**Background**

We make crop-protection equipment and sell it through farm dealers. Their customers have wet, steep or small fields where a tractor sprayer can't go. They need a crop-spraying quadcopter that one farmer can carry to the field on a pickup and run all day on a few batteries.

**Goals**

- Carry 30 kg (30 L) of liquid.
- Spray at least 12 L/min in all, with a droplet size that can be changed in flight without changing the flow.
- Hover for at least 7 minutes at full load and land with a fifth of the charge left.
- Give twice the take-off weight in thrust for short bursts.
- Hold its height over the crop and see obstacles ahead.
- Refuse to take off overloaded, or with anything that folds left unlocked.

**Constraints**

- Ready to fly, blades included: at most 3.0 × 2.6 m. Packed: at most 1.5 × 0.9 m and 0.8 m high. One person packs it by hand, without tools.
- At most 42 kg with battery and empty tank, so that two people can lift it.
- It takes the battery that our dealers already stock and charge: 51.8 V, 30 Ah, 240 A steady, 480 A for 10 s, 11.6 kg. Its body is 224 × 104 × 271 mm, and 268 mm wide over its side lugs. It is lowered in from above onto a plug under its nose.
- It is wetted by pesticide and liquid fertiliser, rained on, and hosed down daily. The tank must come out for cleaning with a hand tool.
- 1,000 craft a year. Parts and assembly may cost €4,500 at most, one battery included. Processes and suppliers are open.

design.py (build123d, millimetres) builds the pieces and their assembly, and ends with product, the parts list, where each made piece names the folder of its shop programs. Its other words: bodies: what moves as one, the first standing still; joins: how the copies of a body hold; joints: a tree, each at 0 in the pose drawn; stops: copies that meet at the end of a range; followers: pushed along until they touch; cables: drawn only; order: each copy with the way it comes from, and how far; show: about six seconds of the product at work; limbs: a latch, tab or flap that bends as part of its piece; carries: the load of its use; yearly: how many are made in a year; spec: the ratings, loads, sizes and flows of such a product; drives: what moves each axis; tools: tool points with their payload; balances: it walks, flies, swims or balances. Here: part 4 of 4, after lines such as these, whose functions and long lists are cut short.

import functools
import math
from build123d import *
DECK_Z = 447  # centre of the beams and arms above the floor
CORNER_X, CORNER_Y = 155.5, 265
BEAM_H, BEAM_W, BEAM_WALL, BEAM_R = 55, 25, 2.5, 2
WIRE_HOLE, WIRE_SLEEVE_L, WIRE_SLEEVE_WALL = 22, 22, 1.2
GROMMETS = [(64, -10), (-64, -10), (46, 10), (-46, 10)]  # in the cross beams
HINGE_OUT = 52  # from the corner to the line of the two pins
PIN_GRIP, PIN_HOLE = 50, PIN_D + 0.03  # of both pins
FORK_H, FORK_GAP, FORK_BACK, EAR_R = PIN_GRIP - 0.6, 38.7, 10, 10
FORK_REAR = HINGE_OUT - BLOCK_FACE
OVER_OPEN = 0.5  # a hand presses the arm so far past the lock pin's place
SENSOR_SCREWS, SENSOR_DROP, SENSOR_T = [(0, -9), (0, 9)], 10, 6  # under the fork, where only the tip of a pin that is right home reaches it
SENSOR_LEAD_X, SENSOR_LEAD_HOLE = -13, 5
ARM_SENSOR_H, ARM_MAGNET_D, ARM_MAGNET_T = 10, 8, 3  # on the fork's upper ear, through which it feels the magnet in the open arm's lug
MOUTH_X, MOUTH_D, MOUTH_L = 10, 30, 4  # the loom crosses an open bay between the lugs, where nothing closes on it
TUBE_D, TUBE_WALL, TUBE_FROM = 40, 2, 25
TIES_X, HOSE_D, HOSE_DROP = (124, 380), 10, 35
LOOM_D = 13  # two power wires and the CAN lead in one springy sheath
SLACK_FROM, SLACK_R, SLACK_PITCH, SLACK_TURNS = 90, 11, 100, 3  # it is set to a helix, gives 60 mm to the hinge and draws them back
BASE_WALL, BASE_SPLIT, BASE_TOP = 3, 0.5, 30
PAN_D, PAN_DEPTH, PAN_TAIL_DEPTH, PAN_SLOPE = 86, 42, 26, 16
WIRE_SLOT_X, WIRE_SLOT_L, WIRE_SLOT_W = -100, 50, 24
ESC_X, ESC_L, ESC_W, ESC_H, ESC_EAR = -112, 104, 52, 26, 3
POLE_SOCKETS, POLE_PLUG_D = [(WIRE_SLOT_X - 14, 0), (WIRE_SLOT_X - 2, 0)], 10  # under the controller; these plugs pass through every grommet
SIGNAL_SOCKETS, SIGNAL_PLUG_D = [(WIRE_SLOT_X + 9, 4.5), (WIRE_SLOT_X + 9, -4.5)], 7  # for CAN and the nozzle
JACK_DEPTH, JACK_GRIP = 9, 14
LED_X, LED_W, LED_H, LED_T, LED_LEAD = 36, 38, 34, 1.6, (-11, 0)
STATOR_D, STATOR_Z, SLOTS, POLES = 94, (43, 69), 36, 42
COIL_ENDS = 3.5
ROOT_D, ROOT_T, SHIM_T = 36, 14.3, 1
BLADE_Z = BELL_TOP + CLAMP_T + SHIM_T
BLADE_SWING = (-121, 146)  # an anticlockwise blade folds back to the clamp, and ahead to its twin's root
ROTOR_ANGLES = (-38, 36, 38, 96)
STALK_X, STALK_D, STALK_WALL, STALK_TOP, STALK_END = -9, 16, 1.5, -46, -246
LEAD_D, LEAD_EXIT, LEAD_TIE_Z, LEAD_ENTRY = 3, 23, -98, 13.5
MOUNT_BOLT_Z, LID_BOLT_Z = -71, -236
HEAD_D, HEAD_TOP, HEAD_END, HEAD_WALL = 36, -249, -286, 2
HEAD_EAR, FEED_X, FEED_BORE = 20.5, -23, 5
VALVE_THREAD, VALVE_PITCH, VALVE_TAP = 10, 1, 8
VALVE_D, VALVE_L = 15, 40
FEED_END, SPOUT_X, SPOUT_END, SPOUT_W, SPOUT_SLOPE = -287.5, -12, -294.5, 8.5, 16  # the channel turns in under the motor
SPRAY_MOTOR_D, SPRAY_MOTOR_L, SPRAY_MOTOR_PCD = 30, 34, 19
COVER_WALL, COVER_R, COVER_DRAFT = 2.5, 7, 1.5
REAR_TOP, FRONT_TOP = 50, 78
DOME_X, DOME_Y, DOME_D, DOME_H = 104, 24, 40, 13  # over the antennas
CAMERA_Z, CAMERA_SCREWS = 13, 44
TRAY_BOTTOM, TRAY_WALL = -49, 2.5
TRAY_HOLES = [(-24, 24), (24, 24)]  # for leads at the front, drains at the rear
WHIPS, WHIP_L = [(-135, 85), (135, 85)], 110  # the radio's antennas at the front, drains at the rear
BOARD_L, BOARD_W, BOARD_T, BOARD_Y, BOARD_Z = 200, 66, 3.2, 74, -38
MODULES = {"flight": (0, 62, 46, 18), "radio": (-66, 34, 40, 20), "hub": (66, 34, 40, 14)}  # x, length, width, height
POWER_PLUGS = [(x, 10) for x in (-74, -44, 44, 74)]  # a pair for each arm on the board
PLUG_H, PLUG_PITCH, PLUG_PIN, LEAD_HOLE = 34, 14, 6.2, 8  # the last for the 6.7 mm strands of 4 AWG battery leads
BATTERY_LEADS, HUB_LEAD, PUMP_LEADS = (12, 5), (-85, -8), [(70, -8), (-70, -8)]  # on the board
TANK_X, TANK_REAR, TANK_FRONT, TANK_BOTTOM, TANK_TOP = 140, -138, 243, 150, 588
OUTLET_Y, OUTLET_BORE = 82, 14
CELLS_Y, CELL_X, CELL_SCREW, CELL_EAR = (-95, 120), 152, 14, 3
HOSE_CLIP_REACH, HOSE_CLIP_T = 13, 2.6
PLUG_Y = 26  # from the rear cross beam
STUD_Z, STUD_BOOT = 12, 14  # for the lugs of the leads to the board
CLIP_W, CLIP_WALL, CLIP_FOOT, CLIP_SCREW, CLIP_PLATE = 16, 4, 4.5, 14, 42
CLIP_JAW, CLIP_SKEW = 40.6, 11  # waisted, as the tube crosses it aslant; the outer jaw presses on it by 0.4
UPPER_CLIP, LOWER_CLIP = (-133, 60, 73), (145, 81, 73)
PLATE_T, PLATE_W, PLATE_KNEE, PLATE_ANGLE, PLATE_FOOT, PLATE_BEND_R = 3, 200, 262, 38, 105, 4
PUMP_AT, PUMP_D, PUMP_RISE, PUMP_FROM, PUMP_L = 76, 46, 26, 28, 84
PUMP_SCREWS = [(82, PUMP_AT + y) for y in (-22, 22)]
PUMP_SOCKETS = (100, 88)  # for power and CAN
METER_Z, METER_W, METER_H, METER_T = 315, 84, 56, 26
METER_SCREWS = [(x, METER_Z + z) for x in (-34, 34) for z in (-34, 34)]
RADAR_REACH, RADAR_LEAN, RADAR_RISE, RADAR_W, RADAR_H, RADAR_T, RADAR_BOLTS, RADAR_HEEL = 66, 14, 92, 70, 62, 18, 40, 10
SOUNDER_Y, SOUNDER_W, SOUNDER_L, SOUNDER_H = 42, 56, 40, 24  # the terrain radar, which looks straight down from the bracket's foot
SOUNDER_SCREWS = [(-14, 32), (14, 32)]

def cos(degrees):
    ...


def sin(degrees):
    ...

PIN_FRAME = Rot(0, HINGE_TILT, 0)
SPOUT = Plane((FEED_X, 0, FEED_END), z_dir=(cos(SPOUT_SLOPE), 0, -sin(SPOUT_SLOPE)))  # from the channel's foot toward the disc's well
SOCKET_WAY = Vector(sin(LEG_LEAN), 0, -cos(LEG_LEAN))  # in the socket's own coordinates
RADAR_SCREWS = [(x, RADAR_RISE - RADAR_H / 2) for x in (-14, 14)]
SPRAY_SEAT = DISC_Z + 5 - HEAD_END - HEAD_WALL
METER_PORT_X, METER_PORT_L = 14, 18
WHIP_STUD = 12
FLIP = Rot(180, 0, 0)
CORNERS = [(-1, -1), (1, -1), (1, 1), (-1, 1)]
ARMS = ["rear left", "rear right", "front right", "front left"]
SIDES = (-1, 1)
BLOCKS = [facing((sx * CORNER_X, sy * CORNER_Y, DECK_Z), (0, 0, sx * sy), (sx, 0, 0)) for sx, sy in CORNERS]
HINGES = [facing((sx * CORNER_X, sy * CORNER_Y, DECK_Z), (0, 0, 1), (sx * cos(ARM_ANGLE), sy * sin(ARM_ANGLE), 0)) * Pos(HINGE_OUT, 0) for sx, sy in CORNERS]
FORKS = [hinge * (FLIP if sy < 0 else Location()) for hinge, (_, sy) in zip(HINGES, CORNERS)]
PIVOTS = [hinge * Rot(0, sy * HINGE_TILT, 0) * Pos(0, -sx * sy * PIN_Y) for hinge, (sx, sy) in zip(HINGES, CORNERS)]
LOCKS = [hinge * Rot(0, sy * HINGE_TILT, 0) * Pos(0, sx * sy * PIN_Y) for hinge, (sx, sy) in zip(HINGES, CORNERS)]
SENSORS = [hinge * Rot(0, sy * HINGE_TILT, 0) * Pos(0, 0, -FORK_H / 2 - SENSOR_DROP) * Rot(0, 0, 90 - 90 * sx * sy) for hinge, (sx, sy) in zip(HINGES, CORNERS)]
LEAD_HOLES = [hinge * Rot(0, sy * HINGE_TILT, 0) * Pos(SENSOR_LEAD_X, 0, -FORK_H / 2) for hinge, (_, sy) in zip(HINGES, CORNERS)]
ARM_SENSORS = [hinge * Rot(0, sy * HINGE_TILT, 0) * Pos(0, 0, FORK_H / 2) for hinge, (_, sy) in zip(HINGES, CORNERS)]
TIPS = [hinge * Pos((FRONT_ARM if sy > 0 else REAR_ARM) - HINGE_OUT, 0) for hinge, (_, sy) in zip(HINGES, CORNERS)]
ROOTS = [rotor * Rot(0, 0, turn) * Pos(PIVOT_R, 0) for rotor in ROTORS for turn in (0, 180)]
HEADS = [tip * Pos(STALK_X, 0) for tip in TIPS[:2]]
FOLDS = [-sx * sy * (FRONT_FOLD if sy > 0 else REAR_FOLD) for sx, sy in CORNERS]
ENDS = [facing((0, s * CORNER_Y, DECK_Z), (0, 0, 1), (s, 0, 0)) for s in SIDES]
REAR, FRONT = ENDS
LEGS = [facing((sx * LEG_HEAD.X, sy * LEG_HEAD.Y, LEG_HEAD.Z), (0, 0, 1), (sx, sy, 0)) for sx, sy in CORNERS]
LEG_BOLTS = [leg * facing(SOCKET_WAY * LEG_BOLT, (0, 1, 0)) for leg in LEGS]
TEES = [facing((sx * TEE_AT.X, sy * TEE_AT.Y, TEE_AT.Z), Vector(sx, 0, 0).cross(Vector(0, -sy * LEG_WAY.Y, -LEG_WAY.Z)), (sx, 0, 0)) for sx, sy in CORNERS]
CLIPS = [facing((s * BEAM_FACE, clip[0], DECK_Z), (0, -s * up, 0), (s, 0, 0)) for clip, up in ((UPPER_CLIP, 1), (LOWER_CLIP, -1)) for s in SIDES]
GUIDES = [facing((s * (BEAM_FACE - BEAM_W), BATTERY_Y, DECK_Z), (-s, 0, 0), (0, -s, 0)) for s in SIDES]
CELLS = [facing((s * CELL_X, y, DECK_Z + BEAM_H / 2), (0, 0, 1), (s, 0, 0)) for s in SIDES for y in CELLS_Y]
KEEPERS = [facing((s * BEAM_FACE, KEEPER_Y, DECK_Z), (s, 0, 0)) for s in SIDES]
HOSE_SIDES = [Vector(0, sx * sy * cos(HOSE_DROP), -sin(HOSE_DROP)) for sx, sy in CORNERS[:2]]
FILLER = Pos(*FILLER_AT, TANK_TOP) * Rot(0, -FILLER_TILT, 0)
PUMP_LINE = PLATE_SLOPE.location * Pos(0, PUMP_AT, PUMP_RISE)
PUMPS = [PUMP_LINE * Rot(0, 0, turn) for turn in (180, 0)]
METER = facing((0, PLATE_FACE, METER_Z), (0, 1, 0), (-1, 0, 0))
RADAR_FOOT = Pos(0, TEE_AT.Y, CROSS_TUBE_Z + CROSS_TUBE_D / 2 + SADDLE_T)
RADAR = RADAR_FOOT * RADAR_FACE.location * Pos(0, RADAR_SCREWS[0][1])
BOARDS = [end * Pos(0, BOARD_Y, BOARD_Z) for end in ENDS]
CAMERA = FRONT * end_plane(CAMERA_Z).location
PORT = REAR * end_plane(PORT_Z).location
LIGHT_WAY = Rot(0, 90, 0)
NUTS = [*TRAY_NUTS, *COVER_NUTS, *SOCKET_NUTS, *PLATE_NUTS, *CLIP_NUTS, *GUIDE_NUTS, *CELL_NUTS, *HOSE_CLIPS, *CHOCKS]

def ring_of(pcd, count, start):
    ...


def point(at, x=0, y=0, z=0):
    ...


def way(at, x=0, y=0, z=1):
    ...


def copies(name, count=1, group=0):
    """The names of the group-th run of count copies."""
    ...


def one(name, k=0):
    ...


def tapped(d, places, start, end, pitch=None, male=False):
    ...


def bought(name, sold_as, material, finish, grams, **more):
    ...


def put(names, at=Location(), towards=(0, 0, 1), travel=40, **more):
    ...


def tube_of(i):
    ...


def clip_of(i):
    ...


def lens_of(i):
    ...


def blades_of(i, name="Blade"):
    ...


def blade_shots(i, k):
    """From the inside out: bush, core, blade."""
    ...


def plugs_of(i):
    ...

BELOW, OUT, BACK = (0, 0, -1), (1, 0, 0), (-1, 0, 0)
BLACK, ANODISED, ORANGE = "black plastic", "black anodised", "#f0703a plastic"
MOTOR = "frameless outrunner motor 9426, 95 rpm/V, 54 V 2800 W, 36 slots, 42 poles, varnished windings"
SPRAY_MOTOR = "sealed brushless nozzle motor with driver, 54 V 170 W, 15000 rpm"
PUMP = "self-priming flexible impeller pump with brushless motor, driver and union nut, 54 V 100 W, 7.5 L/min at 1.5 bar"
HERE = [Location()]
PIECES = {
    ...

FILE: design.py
    **bought("Drip valve", "anti-drip check valve, opens at 0.3 bar, M10 x 1 nipple with an O-ring, union nut for a 10 mm hose", "PP", BLACK, 9,
             threads=tapped(VALVE_THREAD, HERE, 0, 1.5 - VALVE_TAP, VALVE_PITCH, True)),
    **bought("Hose tie", "cable tie 4.8 x 200", "PA6", "#c8582c plastic", 1.2), **bought("Hose clip", "nylon P-clip for 10 mm hose, M4", "PA6", BLACK, 1),
    **bought("Lead tie", "cable tie 4.8 x 120", "PA6", "#c8582c plastic", 0.7), **bought("Wire sleeve", "nylon protection sleeve with rounded ends for a 22 mm hole, 19.6 bore, 22 long", "PA6", BLACK, 2),
    **bought("Lead sleeve", "push-in rubber lead sleeve with a collar, for a 5 mm hole, 2 bore, 7 long", "rubber EPDM", "black rubber", 0.2),
    **bought("Lock sensor", "flat inductive proximity switch, 2 mm range, 12 V, potted", "PBT-GF30", BLACK, 6),
    **bought("Arm sensor", "flat Hall switch for either pole, closes at 15 mT, 12 V, potted", "PBT-GF30", BLACK, 5),
    **bought("Arm magnet", "disc magnet 8 x 3, N42, nickel-plated", "neodymium", "nickel", 1.1),  # bonded in, and covered with epoxy
    **bought("Stator", MOTOR, "copper on silicon steel", "copper", 880), **bought("Magnets", MOTOR, "neodymium", "nickel", 138),
    **bought("Speed controller", "motor controller 14S, 80 A steady, 150 A peak, CAN, potted, with keyed sockets, and fused outputs for light and nozzle", "aluminium", ANODISED, 290),
    **bought("Controller plug", "keyed single-pole plug, IP67, 60 V 100 A, 180 A peak", "PA6", "yellow plastic", 6), **bought("Signal plug", "keyed four-pole plug, IP67, 60 V 5 A", "PA6", BLACK, 2),
    **bought("Spray motor", SPRAY_MOTOR, "aluminium and steel", ANODISED, 85, threads=tapped(3, ring_of(SPRAY_MOTOR_PCD, 2, 90), 0, 5.5)),
    **bought("Spray rotor", SPRAY_MOTOR, "stainless steel 304", "stainless steel", 22, threads=tapped(4, HERE, SPRAY_SEAT - 4, SPRAY_SEAT - 10.5, male=True)),
    **bought("Pump", PUMP, "PP-GF30", BLACK, 300, threads=tapped(4, [Pos(x, y - PUMP_AT, -PUMP_RISE) for x, y in PUMP_SCREWS], 0, 7) + tapped(24, [LIGHT_WAY], PUMP_FROM, 40, 2, True)),
    **bought("Impeller", PUMP, "PP-GF30", "white plastic", 70),
    **bought("Manifold", "pump manifold with two ring nuts, O-rings and a union nut for 16 mm hose", "PP", "dark grey plastic", 55, threads=tapped(24, [LIGHT_WAY, LIGHT_WAY * FLIP], PUMP_FROM, 40, 2)),
    **bought("Flow meter", "two-channel ultrasonic flow meter with union nuts, 12 V, CAN", "PP-GF30", BLACK, 150, threads=tapped(4, [Pos(x, z - METER_Z) for x, z in METER_SCREWS], 0, 7)),
    **bought("Tank outlet", "weld-on tank elbow with a union nut for 16 mm hose", "HDPE", BLACK, 13), **bought("Strainer", "filler strainer 100 mm", "PP", "white plastic", 18),
    **bought("Load cell", "button load cell 50 kg, 5 V, sealed", "aluminium", ANODISED, 12),
    **bought("Battery", "lithium battery pack 14S 51.8 V 30 Ah 240 A, 480 A for 10 s, with fuse, protection, thermistors, pre-charge, switch and side latches", "PC-ABS V0", "#3c4649 plastic", 11600),
    **bought("Battery socket", "floating blade socket with two poles, six signal pins, a drain and booted M8 studs, 60 V 300 A, 500 A for 10 s", "PA6-GF30 V0", BLACK, 170),
    **bought("Power plug", "keyed single-pole socket and plug, IP67, 60 V 100 A, 180 A peak", "PA6", "yellow plastic", 11),
    **bought("Potting", "two-part polyurethane potting compound, heat-conducting, V-0, 80 Shore A", "polyurethane rubber", "dark grey rubber", 250),
    **bought("Service port", "sealed snap-in data socket, two ways", "PA6", BLACK, 12),
    **bought("Camera", "pilot's camera with headlight, 12 V 6 W", "PC-ABS", BLACK, 85, threads=tapped(3, ring_of(CAMERA_SCREWS, 2, 0), 0, 5.5)),
    **bought("Antenna", "satellite antenna 26 mm", "ABS", BLACK, 14), **bought("Flight controller", "sealed flight controller with damped gyroscopes, barometer and satellite receiver, 12 V 5 W", "aluminium", ANODISED, 110),
    **bought("Radio", "sealed transceiver 2.4 GHz for control, telemetry and video, two antenna ports, 12 V 6 W", "aluminium", ANODISED, 60),
    **bought("Link antenna", "whip antenna 2.4 GHz, 110 long, on an M6 bulkhead stud", "ABS", BLACK, 16, threads=tapped(6, HERE, 0, WHIP_STUD, male=True)),
    **bought("CAN hub", "sealed power and CAN hub, 60 V in, 12 V 5 A out, fused, with load cell inputs", "aluminium", ANODISED, 50),
    **bought("Radar", "obstacle radar 24 GHz, 12 V 3 W", "PC", BLACK, 110, threads=tapped(4, [Pos(x, 0) for x, _ in RADAR_SCREWS], 0, 8)),

    **bought("Terrain radar", "radar altimeter 77 GHz, 0.2 to 30 m, 12 V 2 W", "PC", BLACK, 70, threads=tapped(4, [Pos(x, y) for x, y in SOUNDER_SCREWS], 0, -8))}


def arm_copies(i):
    names = [tube_of(i), lens_of(i), one("Wire sleeve", i + 4), *plugs_of(i), *[one(name, i) for name in ("Arm root", "Arm magnet", "Motor base", "Base pan", "Light board", "Speed controller", "Motor foot", "Stator", "Bearing spring")]]
    names += [copy for name, count in (("Bush", 4), ("Tube bolt", 2), ("Base screw", 4), ("Controller screw", 4), ("Motor sleeve", 4), ("Motor washer", 4), ("Motor screw", 4), ("Bearing outer ring", 2)) for copy in copies(name, count, i)]
    if i < 2:
        names += [one(name, i) for name in ("Stalk mount", "Stalk", "Lead tie", "Head lid", "Head housing", "Drip valve", "Spray motor")]
        names += [copy for name in ("Hose tie", "Mount screw", "Stalk bolt", "Stalk nut", "Lid screw", "Spray motor screw") for copy in copies(name, 2, i)]
    return names


def rotor_copies(i):
    return [*[one(name, i) for name in ("Motor shaft", "Bearing spacer", "Shaft washer", "Shaft screw", "Bell cap", "Rotor ring", "Magnets", "Blade clamp", "Blade bar")],
            *[copy for name, count in (("Bearing inner ring", 2), ("Clamp screw", 4), ("Blade washer", 4), ("Wave washer", 2), ("Blade bolt", 2)) for copy in copies(name, count, i)]]


def beam_under(at):
    x, y, _ = at.position
    return one("Cross beam", y > 0) if abs(y) > CORNER_Y - BEAM_W else one("Side beam", x > 0)


def swing(i):
    return [-angle if i % 2 else angle for angle in BLADE_SWING]


def blades_folded(i):
    """The clamp across the arm; the front blades lie back along it and the rear ones point ahead."""
    turn = 90 if i > 1 else -90
    return {f"{ARMS[i]} rotor": 90 - ROTOR_ANGLES[i] + (8 if i == 3 else -8 if i == 2 else 0), f"{ARMS[i]} blade 1": turn, f"{ARMS[i]} blade 2": -turn}


# All four arms are pinned open. Their weight draws the front arms open, so clips keep these folded; it draws the rear arms shut, so pins keep these open.
BODIES, JOINTS, JOINS = {"frame": []}, [], []
PIN_OUT, OPEN = PIN_GRIP + 12, [-math.copysign(OVER_OPEN, fold) for fold in FOLDS]
for i, arm in enumerate(ARMS):
    BODIES |= {f"{arm} arm": arm_copies(i), f"{arm} lock": [one("Lock pin", i)], f"{arm} rotor": rotor_copies(i), **{f"{arm} blade {k + 1}": blade_shots(i, k)[::-1] for k in range(2)}}
    first = blades_folded(i) if i > 1 else {**blades_folded(3 - i), f"{ARMS[3 - i]} fold": FOLDS[3 - i], **blades_folded(i)}
    JOINTS += [{"name": f"{arm} lock", "type": "slide", "on": "frame", "moves": f"{arm} lock", "at": point(LOCKS[i]), "axis": way(LOCKS[i]), "range": [0, PIN_OUT], "loose": True},  # its balls keep it in until its button is pressed
               {"name": f"{arm} fold", "type": "hinge", "on": "frame", "moves": f"{arm} arm", "at": point(PIVOTS[i]), "axis": way(PIVOTS[i]), "range": sorted([OPEN[i], FOLDS[i]]), "after": first,
                "holds_by": [clip_of(i), tube_of(i)] if i > 1 else [one("Lock pin", i), one("Arm root", i)]},
               {"name": f"{arm} rotor", "type": "hinge", "on": f"{arm} arm", "moves": f"{arm} rotor", "at": point(TIPS[i], z=STATOR_Z[0]), "axis": [0, 0, 1]},
               *[{"name": f"{arm} blade {k + 1}", "type": "hinge", "on": f"{arm} rotor", "moves": f"{arm} blade {k + 1}", "at": point(ROOTS[2 * i + k], z=BLADE_Z + ROOT_T / 2), "axis": [0, 0, 1], "range": sorted(swing(i)),
                  "holds_by": [one("Blade washer", 4 * i + 2 * k + 1), name]} for k, name in enumerate(blades_of(i))]]
    JOINS += [[tube_of(i), one("Arm root", i), "glue"], [one("Arm magnet", i), one("Arm root", i), "glue"], [one("Lead sleeve", i + 4), one("Hinge fork", i), "press"], [one("Motor base", i), tube_of(i), "clamp"], [one("Base pan", i), tube_of(i), "clamp"], [one("Stator", i), one("Motor foot", i), "press"],
              [one("Bell cap", i), one("Motor shaft", i), "press"], [one("Rotor ring", i), one("Bell cap", i), "press"], [one("Magnets", i), one("Rotor ring", i), "glue"],
              *[[name, one("Arm root", i), "press"] for name in copies("Bush", 4, i)], [one("Bearing outer ring", 2 * i), one("Motor foot", i), "press"],
              *[[outer, inner, "overmould"] for k in range(2) for inner, outer in zip(blade_shots(i, k), blade_shots(i, k)[1:])], *[[name, one("Speed controller", i), "press"] for name in plugs_of(i)],
              *[[one("Corner block", i), beam, "glue"] for beam in (one("Cross beam", i // 2), one("Side beam", i in (1, 2)))], *[[name, one("Corner block", i), "press"] for name in copies("Dowel", 2, i)],
              *[[one(name, i), one("Hinge fork", i), "press"] for name in ("Stop buffer", "Lead sleeve")], [one("Wire sleeve", i), one("Hinge fork", i), "glue"], [one("Wire sleeve", i + 4), one("Arm root", i), "glue"],
              [one("Skid pad", i), one("Landing tube", i in (1, 2)), "press"], [one("Load cell", i), "Tank-1", "rests"], *[[name, "Power board-1", "solder"] for name in copies("Power plug", 2, i)],
              *[[one(half, i), tube, "clamp"] for half in ("Tee front", "Tee back") for tube in (one("Landing tube", i in (1, 2)), one("Cross tube", i // 2))]]
for i, side in enumerate(("left", "right")):
    BODIES |= {f"{side} disc": [one(name, i) for name in ("Spray rotor", "Spray disc", "Disc nut")], f"{side} impeller": [one("Impeller", i)]}
    JOINTS += [{"name": f"{side} disc", "type": "hinge", "on": f"{ARMS[i]} arm", "moves": f"{side} disc", "at": point(HEADS[i], z=HEAD_END), "axis": [0, 0, 1]},
               {"name": f"{side} pump", "type": "hinge", "on": "frame", "moves": f"{side} impeller", "at": point(PUMPS[i], 60), "axis": way(PUMPS[i], *OUT)}]
    JOINS += [*[[name, tube_of(i), "tie"] for name in copies("Hose tie", 2, i)], [one("Lead tie", i), one("Stalk", i), "tie"], [one("Antenna", i), "Front cover-1", "glue"], ["Battery-1", one("Battery guide", i), "snap"],
              [one("Tray grommet", i), "Tray-2", "snap"], [one("Keeper nut", i), one("Side beam", i), "crimp"]]
JOINS += [*[[one("Grommet", k), one("Cross beam", k // 4), "snap"] for k in range(8)], ["Service port-1", "Rear cover-1", "snap"], ["Breather-1", "Vent cap-1", "snap"], ["Potting-1", "Tray-1", "glue"],
          *[[name, "Tank-1", "weld"] for name in ("Filler neck-1", "Vent neck-1", "Tank outlet-1")], *[[one("Rivet nut", k), beam_under(at), "crimp"] for k, at in enumerate(NUTS)]]


def nut_steps(beam):
    """The beam, and its rivet nuts face by face."""
    faces = {}
    for k, at in enumerate(NUTS):
        if beam_under(at) == beam:
            faces.setdefault(tuple(way(at)), []).append(one("Rivet nut", k))
    for k, at in enumerate(KEEPERS):
        if beam_under(at) == beam:
            faces[tuple(way(at))].append(one("Keeper nut", k))
    return [put(beam), *[put(names, towards=face, travel=15) for face, names in faces.items()]]


def clip_limb(i):
    """The barbed jaw, which springs out to let the tube pass."""
    _, out, up = UPPER_CLIP if i > 1 else LOWER_CLIP
    at = CLIPS[2 * (i < 2) + (i in (1, 2))]
    reach, root = CLIP_JAW / 2 + CLIP_WALL + 1, up + 6
    return {"name": f"{ARMS[i]} jaw", "of": clip_of(i), "box": [[out - reach, root, -CLIP_W], [out + reach, up + reach, CLIP_W]],
            "at": point(at, out - (CLIP_JAW + CLIP_WALL) / 2 + 1, root), "axis": way(at), "range": [0, 10]}


def arm_steps(i):
    tip, hinge, pins = TIPS[i], HINGES[i], FORKS[i] * PIN_FRAME
    outer, inner, bushes = copies("Bearing outer ring", 2, i), copies("Bearing inner ring", 2, i), copies("Bush", 4, i)
    bell = [put(one("Bell cap", i)), put(one("Motor shaft", i), travel=60), put(one("Rotor ring", i), towards=BELOW), put(one("Magnets", i), towards=BELOW)]
    motor = [put(one("Motor foot", i)), put(one("Stator", i)), put([outer[0], inner[0]], towards=BELOW), put(one("Bearing spacer", i)), put(one("Bearing spring", i)), put([outer[1], inner[1]]),
             {"group": f"bell {i + 1}", "steps": bell}, put(f"@bell {i + 1}", travel=70),
             put(one("Shaft washer", i), towards=BELOW), put(one("Shaft screw", i), towards=BELOW)]
    base = [put(one("Motor base", i)), put(one("Light board", i), towards=BELOW, travel=50), put(lens_of(i), towards=BELOW, travel=50)]
    controller = [put(one("Speed controller", i)), put(plugs_of(i), towards=BELOW)]
    pan, nozzle = [put(one("Base pan", i))], []
    steps = [put(one("Arm root", i)), put(one("Arm magnet", i), ARM_SENSORS[i]), put(bushes[:2], pins), put(bushes[2:], pins, BELOW), put(one("Wire sleeve", i + 4), hinge, OUT, 90),
             put(tube_of(i), hinge, OUT, 80), put(one("Tube bolt", 2 * i)), put(one("Tube bolt", 2 * i + 1), towards=BELOW)]
    if i < 2:
        head = [put(one("Head housing", i)), put([one("Spray motor", i), one("Spray rotor", i)], travel=70), put(copies("Spray motor screw", 2, i), towards=BELOW), put(one("Spray disc", i), towards=BELOW),
                put(one("Disc nut", i), towards=BELOW), put(one("Head lid", i)), put(copies("Lid screw", 2, i)), put(one("Drip valve", i))]
        pan += [put(one("Stalk mount", i), towards=BELOW), put(copies("Mount screw", 2, i), travel=60)]
        nozzle = [put(one("Stalk", i), towards=BELOW), {"group": f"spray head {i + 1}", "steps": head}, put(f"@spray head {i + 1}", towards=BELOW),
                  put(copies("Stalk bolt", 2, i), tip, (0, 1, 0)), put(copies("Stalk nut", 2, i), tip, (0, -1, 0)), {"put": [one("Lead tie", i)], "in_place": "tied"}]
        steps += [{"put": copies("Hose tie", 2, i), "in_place": "tied"}]
    return [*steps, {"group": f"base {i + 1}", "steps": base}, put(f"@base {i + 1}", travel=60), {"group": f"pan {i + 1}", "steps": pan}, put(f"@pan {i + 1}", towards=BELOW, travel=60),
            put(copies("Base screw", 4, i), towards=BELOW), put(copies("Motor sleeve", 4, i), travel=60), {"group": f"motor {i + 1}", "steps": motor}, put(f"@motor {i + 1}"),
            put(copies("Motor washer", 4, i), towards=BELOW, travel=70), put(copies("Motor screw", 4, i), towards=BELOW, travel=120), *nozzle,
            {"group": f"controller {i + 1}", "steps": controller}, put(f"@controller {i + 1}"), put(copies("Controller screw", 4, i))]


def propeller_steps(i):
    shims = copies("Blade washer", 4, i)
    blades = [step for k in range(2) for step in ({"group": f"blade {2 * i + k + 1}", "steps": [put(name) for name in blade_shots(i, k)]}, put(f"@blade {2 * i + k + 1}"))]
    return [put(one("Blade clamp", i)), put(copies("Clamp screw", 4, i)), put(shims[0::2]), *blades, put(shims[1::2]), put(one("Blade bar", i)), put(copies("Wave washer", 2, i)), put(copies("Blade bolt", 2, i))]


def end_steps(k):
    steps = [*nut_steps(one("Cross beam", k)), put(copies("Grommet", 4, k), ENDS[k], (0, 1, 0))]
    for i in (2 * k, 2 * k + 1):
        steps += [put(one("Corner block", i), BLOCKS[i], OUT, 70), put(copies("Cross beam screw", 4, i), ENDS[k], (0, 1, 0))]
    return steps


def leg_steps(k):
    ends = (1, 2) if k else (0, 3)
    steps = [put(one("Landing tube", k)), {"put": [one("Skid pad", i) for i in ends], "along": one("Landing tube", k)}]
    for i in ends:
        steps += [put(one("Leg socket", i), LEGS[i], -SOCKET_WAY, 60), put(one("Leg bolt", i), LEG_BOLTS[i]), put(one("Leg nut", i), LEG_BOLTS[i], BELOW)]
    return [{"group": f"leg {k + 1}", "steps": steps}, put(f"@leg {k + 1}", towards=BELOW), put([name for i in ends for name in copies("Leg screw", 2, i)], towards=BELOW)]


# Every screw that goes into metal and has no lock nut takes thread locker. Those of frame, forks and motors are 10.9 or better, zinc flaked.
ORDER = [*end_steps(0), *[step for name in copies("Side beam", 2) for step in ({"group": name.lower(), "steps": nut_steps(name)}, put(f"@{name.lower()}", towards=(0, 1, 0), travel=70))],
         {"group": "front end", "steps": end_steps(1)}, put("@front end", towards=(0, 1, 0), travel=70)]
for i in range(4):
    ORDER += [put(copies("Side beam screw", 3, i), BLOCKS[i], OUT), put(copies("Dowel", 2, i), HINGES[i], OUT), put(one("Hinge fork", i), HINGES[i], OUT), put(copies("Fork screw", 4, i), HINGES[i], OUT, 60),
              put([one("Wire sleeve", i), one("Stop buffer", i)], HINGES[i], OUT, 70),
              put([one("Lead sleeve", i), *copies("Sensor spacer", 2, i)], SENSORS[i], BELOW), put(one("Lock sensor", i), SENSORS[i], BELOW), put(copies("Sensor screw", 2, i), SENSORS[i], BELOW),
              put(one("Lead sleeve", i + 4), ARM_SENSORS[i]), put(one("Arm sensor", i), ARM_SENSORS[i]), put(copies("Arm sensor screw", 2, i), ARM_SENSORS[i])]
for k in range(2):
    ORDER += [put(one("Battery guide", k), GUIDES[k]), put(copies("Guide screw", 2, k), GUIDES[k]), put(copies("Tank chock", 2, k), GUIDES[k]), put(copies("Chock screw", 2, k), GUIDES[k]),
              put([one("Upper clip", k), one("Lower clip", k)], CLIPS[k], OUT), put(copies("Clip screw", 4, k) + copies("Clip screw", 4, k + 2), CLIPS[k], OUT)]
ORDER += [put(copies("Load cell", 4)), put(copies("Cell screw", 8)), put(copies("Hose clip", 4), towards=BELOW), put(copies("Hose clip screw", 4), towards=BELOW),
          put(copies("Tray", 2), towards=BELOW, travel=80), put(copies("Tray screw", 8), towards=BELOW, travel=60), *[put(copies("Gusset screw", 2, k), ENDS[k], (0, 1, 0)) for k in range(2)],
          put(copies("Tray grommet", 2), towards=BELOW), put(copies("Link antenna", 2), towards=BELOW), put(copies("Antenna nut", 2)), *leg_steps(0), *leg_steps(1),
          {"group": "pump plate", "steps": [put("Pump plate-1"), {"group": "pumps", "steps": [put("Manifold-1"), *[put([one("Pump", k), one("Impeller", k)], PUMPS[k], OUT) for k in range(2)]]},
                                            put("@pumps", PUMP_LINE), put(copies("Pump screw", 4), PUMP_LINE, BELOW), put("Flow meter-1", METER), put(copies("Meter screw", 4), METER, BELOW)]},
          put("@pump plate", towards=(0, -1, 0), travel=80), put(copies("Plate screw", 3), towards=(0, -1, 0))]
ORDER += [{"group": "radar", "steps": [put("Cross tube-2"), put(copies("Saddle", 2)), put("Radar bracket-1"), put(copies("Bracket bolt", 2)), put(copies("Saddle", 2, 1), towards=BELOW),
                                       put(copies("Bracket nut", 2), towards=BELOW), put("Terrain radar-1", towards=BELOW), put(copies("Terrain radar screw", 2)), put("Radar-1", RADAR), put(copies("Radar screw", 2), RADAR, BELOW)]},
          put("@radar", towards=(0, 1, 0), travel=80), put("Cross tube-1", towards=(0, -1, 0), travel=80)]
for i in range(4):
    ORDER += [put(one("Tee front", i), TEES[i]), put(one("Tee back", i), TEES[i], BELOW), put(copies("Tee screw", 3, i), TEES[i])]
ORDER += [{"group": "power board", "steps": [put("Power board-1"), put(copies("Power plug", 8))]}, put("@power board", travel=80), put("Avionics deck-1", travel=80), put(copies("Board screw", 12)),
          put("Battery socket-1", travel=60), put(copies("Socket screw", 2), REAR, (0, 1, 0)),
          {"put": ["Potting-1"], "in_place": "poured"}, put(["Flight controller-1", "Radio-1", "CAN hub-1"], travel=80), put(copies("Module screw", 6))]
for i in range(4):
    ORDER += [{"group": f"arm {i + 1}", "steps": arm_steps(i)}, put(f"@arm {i + 1}", FORKS[i] * PIN_FRAME, OUT, 50), put(one("Hinge wave washer", i), PIVOTS[i]), put(one("Hinge bolt", i), PIVOTS[i], travel=70),
              put(one("Hinge washer", i), PIVOTS[i], BELOW, 20), put(one("Hinge nut", i), PIVOTS[i], BELOW, 20), put(one("Lock pin", i), LOCKS[i], travel=65)]
ORDER += [{"group": "rear cover", "steps": [put("Rear cover-1"), put("Service port-1", PORT)]}, put("@rear cover", travel=120),
          {"group": "front cover", "steps": [put("Front cover-1"), put(copies("Antenna", 2), towards=BELOW, travel=140), put("Camera-1", CAMERA), put(copies("Camera screw", 2), CAMERA, BELOW)]},
          put("@front cover", travel=120), put(copies("Cover corner screw", 4), travel=70), put(copies("Cover screw", 4), travel=70),
          {"group": "tank", "steps": [put("Tank-1"), put("Filler neck-1"), put("Vent neck-1"), put("Tank outlet-1", towards=BELOW), put("Filler gasket-1", FILLER), put("Strainer-1", FILLER, travel=60),
                                      put("Filler gasket-2", FILLER), put("Filler cap-1", FILLER), put("Vent gasket-1"), put("Vent cap-1"), put("Breather-1")]},
          put("@tank", travel=450), *[put(one("Keeper screw", k), KEEPERS[k]) for k in range(2)], *[step for i in range(4) for step in propeller_steps(i)], put("Battery-1", travel=300)]


def cable(d, finish, *stops):
    """Each stop is (body, coordinates, point, direction)."""
    return {"d": d, "finish": finish, "through": [[body, point(at, *place), way(at, *heading)] for body, at, place, heading in stops]}


LOOM_FROM, LOOM_TO, LOOM_Z = 4.5 - HINGE_OUT, WIRE_SLOT_X - 40, -6


def at_corner(i, place, heading):
    """A stop on the frame, measured outward from a corner."""
    sx, sy = CORNERS[i]
    return "frame", Location(), (sx * (CORNER_X + place[0]), sy * (CORNER_Y + place[1]), DECK_Z + place[2]), (sx * heading[0], sy * heading[1], heading[2])


def into_beam(i, grommet, dz, dx=0):
    """Through a grommet, and outward along the cross beam."""
    x, z = GROMMETS[grommet]
    u = x + dx - CORNER_X
    return [at_corner(i, (u, 12.5, z + dz), (0, -1, 0)), at_corner(i, (u + 17.5, -5, z + dz), OUT)]


def along_side(i, z, u=-5):
    """Round the inside of a corner, and through the side beam to the opposite corner."""
    return [at_corner(i, (-26, -5, z), OUT), at_corner(i, (u, -26, z), (0, -1, 0)), at_corner(3 - i, (u, -36, z), (0, 1, 0))]


def loom(i):
    """The sheath, from the corner block through the hinge and along the tube."""
    arm, turn = f"{ARMS[i]} arm", lambda k: (SLACK_R * cos(90 * k), SLACK_R * sin(90 * k))
    coil = [(arm, HINGES[i], (SLACK_FROM + k * SLACK_PITCH / 4, *turn(k)), (SLACK_PITCH / math.tau, *turn(k + 1))) for k in range(4 * SLACK_TURNS + 1)]
    return cable(LOOM_D, "black rubber", ("frame", HINGES[i], (LOOM_FROM, 0, 0), OUT), ("frame", HINGES[i], (FORK_BACK - FORK_REAR, 0, 0), OUT),
                 (arm, HINGES[i], (MOUTH_X, 0, 0), OUT), (arm, HINGES[i], (MOUTH_X + WIRE_SLEEVE_L, 0, 0), OUT), *coil, (arm, TIPS[i], (LOOM_TO, 0, LOOM_Z), OUT))


def into_loom(i, y, z):
    return "frame", HINGES[i], (LOOM_FROM, y, z), OUT


def to_the_controller(i, d, finish, y, z, socket):
    """From the sheath's end up into a plug."""
    arm = f"{ARMS[i]} arm"
    return cable(d, finish, (arm, TIPS[i], (LOOM_TO, y, LOOM_Z + z), OUT), (arm, TIPS[i], (*socket, BASE_TOP - JACK_GRIP), (0, 0, 1)))


def to_the_flight_controller(i, x, dz):
    """From a corner's wire hole; the rear ones come through the side beam."""
    front, back = max(i, 3 - i), lambda stop: (*stop[:3], [-v for v in stop[3]])
    run = into_beam(front, 2, dz) if i > 1 else [*into_beam(front, 0, dz), *along_side(front, dz - 9), at_corner(i, (-5, -17, dz - 4), (0, 1, 0))]
    return [*map(back, reversed(run)), ("frame", BOARDS[1], (CORNERS[i][0] * x, -17, PLATE_T + MODULES["flight"][3] - 3), BELOW)]


def arm_cables(i):
    arm, (sx, sy), tip = f"{ARMS[i]} arm", CORNERS[i], TIPS[i]
    rear, lock = min(i, 3 - i), sx * sy
    plug_x, plug_y = POWER_PLUGS[3 if sy < 0 else 2]
    cables = [loom(i)]
    for finish, s, socket in zip(("red rubber", "black rubber"), (1, -1), POLE_SOCKETS):
        x, y, top = plug_x + s * PLUG_PITCH / 2 - CORNER_X, BOARD_Y + plug_y, BOARD_Z + BOARD_T + PLUG_H
        start = [at_corner(rear, (x, y, top), (0, 0, 1)), at_corner(rear, (x, y - 20, top + 20 + 4 * (sy > 0)), (0, -1, 0))]
        run = into_beam(rear, 0, 3 * s) if sy < 0 else [*into_beam(rear, 2, 3 * s), *along_side(rear, 10 + 3 * s), at_corner(i, (-5, -14, 3 * s), (0, 1, 0))]
        cables += [cable(5.5, finish, *start, *run, into_loom(i, 0, 3 * s)), to_the_controller(i, 5.5, finish, 0, 3 * s, socket)]
    cables += [cable(3.5, "grey rubber", (*into_loom(i, 4 * lock * sy, 0)[:3], BACK), *to_the_flight_controller(i, 22 if sy > 0 else 11, 0)), to_the_controller(i, 3.5, "grey rubber", 4, 0, SIGNAL_SOCKETS[0])]
    cables += [cable(4.5, "black rubber", (arm, tip, (ESC_X + ESC_L / 2 - 0.4, y, 36.5), OUT), (arm, tip, (-52, y, 36.5), OUT), (arm, tip, (-43, y, STATOR_Z[0] - COIL_ENDS), (0.4, 0, 0.9))) for y in (-6.8, 0, 6.8)]
    cables.append(cable(2, "black rubber", (arm, tip, (WIRE_SLOT_X + 17, 0, BASE_TOP), BELOW), (arm, tip, (WIRE_SLOT_X + 37, 4, 6), OUT), (arm, tip, (LED_X + 0.1, LED_LEAD[1], -LED_LEAD[0]), OUT)))
    cables.append(cable(1.6, "black rubber", ("frame", LEAD_HOLES[i], (-SENSOR_LEAD_X - 6, 0, -SENSOR_DROP - SENSOR_T / 2), BACK), *[("frame", LEAD_HOLES[i], (0, 0, z), (0, 0, 1)) for z in (-2, 9)],
                        *[("frame", HINGES[i], (x, 0, -8), BACK) for x in (FORK_BACK - FORK_REAR, LOOM_FROM)], *to_the_flight_controller(i, 20 if sy > 0 else 9, -3)))
    cables.append(cable(1.6, "black rubber", ("frame", ARM_SENSORS[i], (-6, 0, ARM_SENSOR_H - 2), BACK), *[("frame", ARM_SENSORS[i], (SENSOR_LEAD_X, 0, z), BELOW) for z in (2, -9)],
                        *[("frame", HINGES[i], (x, 0, 8), BACK) for x in (FORK_BACK - FORK_REAR, LOOM_FROM)], *to_the_flight_controller(i, 24 if sy > 0 else 13, 3)))
    if sy < 0:
        head, beside = HEADS[i], (STALK_D + LEAD_D) / 2
        loop = [((55, 0, -57), OUT), ((84, 0, -82), BELOW), ((62, 0, -99), BACK), ((24, 0, -73), BACK)]
        cables.append(cable(LEAD_D, "black rubber", (arm, tip, (*SIGNAL_SOCKETS[1], BASE_TOP - JACK_GRIP), BELOW), (arm, tip, (WIRE_SLOT_X + 40, -4, 0), OUT), (arm, tip, (8, 0, -3), OUT), (arm, tip, (LEAD_EXIT, 0, -20), BELOW),
                            (arm, tip, (LEAD_EXIT, 0, -PAN_DEPTH - 1), BELOW), *[(arm, tip, *stop) for stop in loop], (arm, head, (beside, 0, LEAD_TIE_Z + 3), BELOW), (arm, head, (beside, 0, -190), BELOW),
                            (arm, head, (LEAD_ENTRY, 0, LID_BOLT_Z + 10), BELOW), (arm, head, (LEAD_ENTRY, 0, HEAD_END + HEAD_WALL + SPRAY_MOTOR_L), BELOW)))
    return cables


def to_the_front(i, grommet=0, dz=0):
    """Through the side beam from rear corner i, and out through the front grommet at the same place."""
    x, z = GROMMETS[grommet]
    x, lane = x - CORNER_X, z + dz + math.copysign(5, z)
    return [at_corner(i, (x + 8, 44, z + dz - 2), (-0.3, -1, 0.2)), *into_beam(i, grommet, dz, 4.8), *along_side(i, lane)[:2], at_corner(3 - i, (-5, -26, lane), (0, 1, 0)), at_corner(3 - i, (-26, -5, lane), BACK),
            at_corner(3 - i, (x + 22, -5, z + dz), BACK), at_corner(3 - i, (x + 4.5, 12.5, z + dz), (0, 1, 0))]


def cell_lead(k):
    """Down into the side beam, forward, and out through the upper grommet to the hub."""
    i, y, u = 3 - k // 2, CELLS_Y[k % 2] - CORNER_Y, CELL_X - CORNER_X
    x, z = GROMMETS[2][0] - CORNER_X, 13.5 + 2.5 * (k % 2)
    return cable(2.5, "grey rubber", ("frame", CELLS[k], (0, 0, 0), BELOW), at_corner(i, (u + 3.5, y + 11, z), (0, 1, 0)), at_corner(i, (0, -26, z), (0, 1, 0)), at_corner(i, (-26, -4, z), BACK),
                 at_corner(i, (x + 16, -4, z - 1), BACK), at_corner(i, (x + 2, 12.5, z - 1), (0, 1, 0)), module_side("hub", 4 * k - 14))


def module_side(name, x):
    return "frame", BOARDS[1], (MODULES[name][0] + x, -MODULES[name][2] / 2 + 0.4, PLATE_T + 9), (0, 1, 0)


def hoses(k):
    s, arm, side, world = SIDES[k], f"{ARMS[k]} arm", HOSE_SIDES[k] * ((TUBE_D + HOSE_D) / 2), Location()
    port, beam = METER_H / 2 + METER_PORT_L, (s * (CELL_X + HOSE_CLIP_REACH), DECK_Z - BEAM_H / 2 - HOSE_D / 2 - 1.2)
    delivery = cable(HOSE_D, "clear", ("frame", PUMPS[k], (51, 0, PUMP_D / 2 + 18), (0, 0, 1)), ("frame", world, (s * 34, 300, 205), (-s * 0.3, -0.3, 1)),
                     ("frame", METER, (-s * METER_PORT_X, -port, METER_T / 2), (0, 1, 0)))
    feed = cable(HOSE_D, "black rubber", ("frame", METER, (-s * METER_PORT_X, port, METER_T / 2), (0, 1, 0)), ("frame", world, (s * 45, 265.5, 391.5), (s, 0, 0)), ("frame", world, (s * 100, 264, 391.5), (s, -0.1, 0)),
                 ("frame", world, (beam[0] - s * 4, 205, 404), (s * 0.2, -1, 0.15)), *[("frame", world, (beam[0], y - CELL_SCREW, beam[1]), (0, -1, 0)) for y in CELLS_Y[::-1]],
                 ("frame", world, (s * 172, -195, 408), (s * 0.4, -1, -0.2)), (arm, HINGES[k], (40, side.Y, -62), (1, 0, 0.25)),
                 *[(arm, HINGES[k], (x, side.Y, side.Z), OUT) for x in TIES_X], (arm, TIPS[k], (-150, side.Y * 1.6, -36), (1, 0, -0.35)),
                 (arm, HEADS[k], (FEED_X - 14, side.Y * 0.8, -125), (0.3, 0, -1)), (arm, HEADS[k], (FEED_X, 0, HEAD_TOP + VALVE_L), BELOW))
    return [delivery, feed]


def down_from_hub(d, s, lane, *stops):
    """12 V and CAN from the flight controller, through a grommet in the front tray's floor."""
    return cable(d, "black rubber", ("frame", FRONT, (s * TRAY_HOLES[1][0] + lane, BOARD_Y - MODULES["flight"][2] / 2 + 0.4, BOARD_Z + 14), (0, -1, 0)),
                 ("frame", FRONT, (s * TRAY_HOLES[1][0] + lane, TRAY_HOLES[1][1], TRAY_BOTTOM + 3), BELOW), *stops)


def pump_leads(k):
    """Its own fused lead from the power board, and CAN from the flight controller."""
    s, (x, y) = SIDES[k], TRAY_HOLES[k]
    ends = [[("frame", Location(), (s * lane, 295, 300), (s * 0.3, 0, -1)), ("frame", PUMPS[k], (at, 0, PUMP_D / 2 - 1 + JACK_GRIP), BELOW)] for lane, at in zip((76, 68), PUMP_SOCKETS)]
    return [cable(4, "black rubber", ("frame", BOARDS[0], (*PUMP_LEADS[k], BOARD_T), (0, 0, 1)), *to_the_front(k, 2), ("frame", FRONT, (x + s * 14, y + 10, -10), (-s, 0, -1)), ("frame", FRONT, (x, y + 4, TRAY_BOTTOM + 3), BELOW), *ends[0]),
            down_from_hub(3, s, s * 4, *ends[1])]


def coax(k):
    """From the radio to a link antenna."""
    (x, y), s = WHIPS[k], SIDES[k]
    return cable(2.5, "black rubber", ("frame", BOARDS[1], (MODULES["radio"][0] + 6 * s, 10, PLATE_T + MODULES["radio"][3]), (0, 0, 1)), ("frame", FRONT, (s * 95, y + 6, 2), (s, 0, 0)),
                 ("frame", FRONT, (x, y, TRAY_BOTTOM + WHIP_STUD), BELOW))


CABLES = [
    *[line for i in range(4) for line in arm_cables(i)], *[line for k in range(2) for line in hoses(k)], *[cell_lead(k) for k in range(4)],
    *[cable(9, finish, ("frame", REAR, (x, 2 * PLUG_Y - BEAM_W / 2 + STUD_BOOT, STUD_Z), (0, 1, 0)), ("frame", BOARDS[0], (x, BATTERY_LEADS[1], 21), BELOW), ("frame", BOARDS[0], (x, BATTERY_LEADS[1], BOARD_T), BELOW))
      for finish, x in (("red rubber", -BATTERY_LEADS[0]), ("black rubber", BATTERY_LEADS[0]))],
    cable(4, "black rubber", ("frame", BOARDS[0], (*HUB_LEAD, BOARD_T), (0, 0, 1)), *to_the_front(1), module_side("hub", 8)),
    cable(3, "grey rubber", ("frame", PORT, (0, 0, -11), BELOW), ("frame", REAR, (24, 92, 4), (1, -0.5, 0.3)), *to_the_front(0), module_side("radio", -8)),
    cable(16, "clear", ("frame", Location(), (0, OUTLET_Y + 34, TANK_BOTTOM - 26), (0, 1, 0)), ("frame", PUMP_LINE, (0, 40, 0), (0, -1, 0))),
    cable(2.5, "grey rubber", ("frame", REAR, (24, 2 * PLUG_Y - BEAM_W / 2, 4), (0, 1, 0)), ("frame", REAR, (48, 58, -4), (1, 0, -0.3)), *to_the_front(0, 0, 3)[1:], module_side("flight", -14)),
    *[line for k in range(2) for line in (*pump_leads(k), coax(k))],
    down_from_hub(3, -1, 4, ("frame", METER, (0, METER_H / 4, METER_T + JACK_GRIP), BELOW)), down_from_hub(3, 1, -4, ("frame", RADAR, (0, RADAR_H / 2 - 1 + JACK_GRIP, RADAR_T / 2 - 1), (0, -1, 0))),
    down_from_hub(3, -1, 0, ("frame", RADAR_FOOT, (-56, 20, 50), (-0.1, 0.2, -1)), ("frame", RADAR_FOOT, (1 - SOUNDER_W / 2 - JACK_GRIP, SOUNDER_Y, -SOUNDER_H / 2), OUT)),
    cable(3, "black rubber", ("frame", BOARDS[1], (12, 8, PLATE_T + MODULES["flight"][3]), (0, 0, 1)), ("frame", CAMERA, (0, 0, 0), (0, 0, 1))),
    *[cable(2, "black rubber", ("frame", BOARDS[1], (s * 20, 8, PLATE_T + MODULES["flight"][3]), (0, 0, 1)), ("frame", FRONT, (s * DOME_X, DOME_Y, FRONT_TOP + DOME_H - COVER_WALL - 8), (0, 0, 1))) for s in SIDES],
    *[cable(3, "grey rubber", ("frame", BOARDS[1], (math.copysign(MODULES["flight"][1] / 2 - 0.3, x), 0, PLATE_T + 8), (x, 0, 0)), ("frame", BOARDS[1], (x - math.copysign(length / 2 - 0.3, x), 0, PLATE_T + 8), (x, 0, 0)))
      for x, length, _, _ in (MODULES["radio"], MODULES["hub"])]]

SPIN = {f"{arm} rotor": -1 if i % 2 else 1 for i, arm in enumerate(ARMS)}
RUN = 1440
PARKED = {name: angle for i in range(4) for name, angle in blades_folded(i).items()}
UNLOCKED = {name: angle for name, angle in PARKED.items() if name not in SPIN} | {f"{arm} lock": PIN_OUT for arm in ARMS}
SPRAY = [f"{side} {unit}" for side in ("left", "right") for unit in ("disc", "pump")]

product = {
    "name": "Folding four-rotor crop sprayer, 30 L",
    "yearly": 1000,
    "pieces": PIECES,
    "bodies": BODIES,
    "joins": JOINS,
    "joints": JOINTS,
    "stops": [stop for i, arm in enumerate(ARMS) for stop in (
        {"joint": f"{arm} fold", "at": OPEN[i], "between": [one("Arm root", i), one("Stop buffer", i)]},
        {"joint": f"{arm} fold", "at": FOLDS[i], "between": [tube_of(i), clip_of(i)]},
        *[{"joint": f"{arm} blade {k + 1}", "at": angle, "between": [blade, stop]} for k, blade in enumerate(blades_of(i)) for angle, stop in zip(swing(i), (one("Blade clamp", i), blades_of(i)[1 - k]))])],
    "limbs": [clip_limb(i) for i in range(4)],
    "followers": [{"joint": f"{arm} jaw", "between": [clip_of(i), tube_of(i)], "toward": -1} for i, arm in enumerate(ARMS)],
    "drives": [*[{"joint": f"{arm} rotor", "by": [one("Stator", i), one("Magnets", i)], "rated": 7.5, "peak": 14, "speed": 24000} for i, arm in enumerate(ARMS)],
               *[{"joint": f"{side} disc", "by": [one("Spray motor", k), one("Spray rotor", k)], "rated": 0.13, "peak": 0.2, "speed": 90000} for k, side in enumerate(("left", "right"))],
               *[{"joint": f"{side} pump", "by": [one("Pump", k), one("Impeller", k)], "rated": 0.2, "peak": 0.4, "speed": 24000} for k, side in enumerate(("left", "right"))]],
    "tools": [{"on": "Tank-1", "at": [0, 54, 340], "payload_kg": 30}],
    "balances": True,
    # 51.8 V, 175 A in a loaded hover, 480 A in a burst of full thrust: battery, blade socket, two 9 mm leads, power board. The socket's signal pins lead to the flight controller.
    # 51.8 V, 41 A each, 116 A in a burst: board, two sealed plugs, two 5.5 mm wires through beam, hinge and tube, two plugs, speed controller, three phase leads, stator.
    # 51.8 V, 3.5 A each: rear speed controller, plug, lead down the stalk, spray motor with its driver.
    # 51.8 V, 2 A each, 4 A peak: board, a 6.3 A fuse for each, 4 mm lead through its side beam, plug, pump with its driver.
    # 51.8 V, 1.3 A: board, a 3.15 A fuse of its own, 4 mm lead through the right beam, hub.
    # 12 V, 5 A from the hub: flight controller, radio, camera, both radars, flow meter, lock and arm sensors, load cells. 12 V, 0.1 A from each speed controller: tip light.
    # CAN runs from the flight controller to each speed controller and pump. It won't take off with a lock pin out, with an arm not open, or with more than 30 kg on the load cells. It caps the burst at 480 A and 10 s, and skips the disc speeds near the stalks' own note, as the test finds them. The speed controllers keep the rotors below 4500 rpm. The rotors have no brake or encoder.
    # The stop on the remote makes the flight controller cut all drives; the battery's switch isolates the craft.
    # The covers shed rain and drain; under them the power board is potted, and the modules and plugs are sealed.
    "cables": CABLES,  # the hoses too: tank to manifold, each pump to the flow meter, and on to its drip valve, all under union nuts
    "order": ORDER,
    "show": [{"move": {name: PARKED[name] for name in SPIN}, "seconds": 0.4}, {"move": UNLOCKED, "seconds": 0.5},
             *[{"move": {f"{ARMS[i]} fold": folded * FOLDS[i]}, "seconds": 0.35} for folded, arms in ((1, (2, 1, 3, 0)), (0, (0, 3, 1, 2))) for i in arms],
             {"move": dict.fromkeys(UNLOCKED, 0), "seconds": 0.5},
             {"move": {**{name: RUN * hand for name, hand in SPIN.items()}, **dict.fromkeys(SPRAY, RUN)}, "light": True, "seconds": 3.5, "steady": True}],
    "carries": [{"on": ["Tank-1"], "newtons": 300}],
    "spec": {"grams": 36300, "volts": 52, "watts": 11200,
             # The tank is vented and bears only its liquid's head; a rotor at full thrust lifts half of the take-off weight.
             "loads": [{"in": "Tank-1", "bar": 0.05}, {"on": "Blade clamp-3", "newtons": 325, "way": [0, 0, 1], "at": point(TIPS[2], z=BLADE_Z)}],
             "flows": [{"of": "water", "bar": 1.5, "in": point(PUMP_LINE, y=36), "out": point(PUMPS[1], 51, 0, PUMP_D / 2 + 15), "bore": 5},
                       {"of": "water", "bar": 1.5, "in": point(HEADS[1], FEED_X, 0, HEAD_TOP + VALVE_L - 2), "out": point(HEADS[1] * SPOUT.location, z=SPOUT_X - FEED_X - 1), "bore": 4.5}]},
}
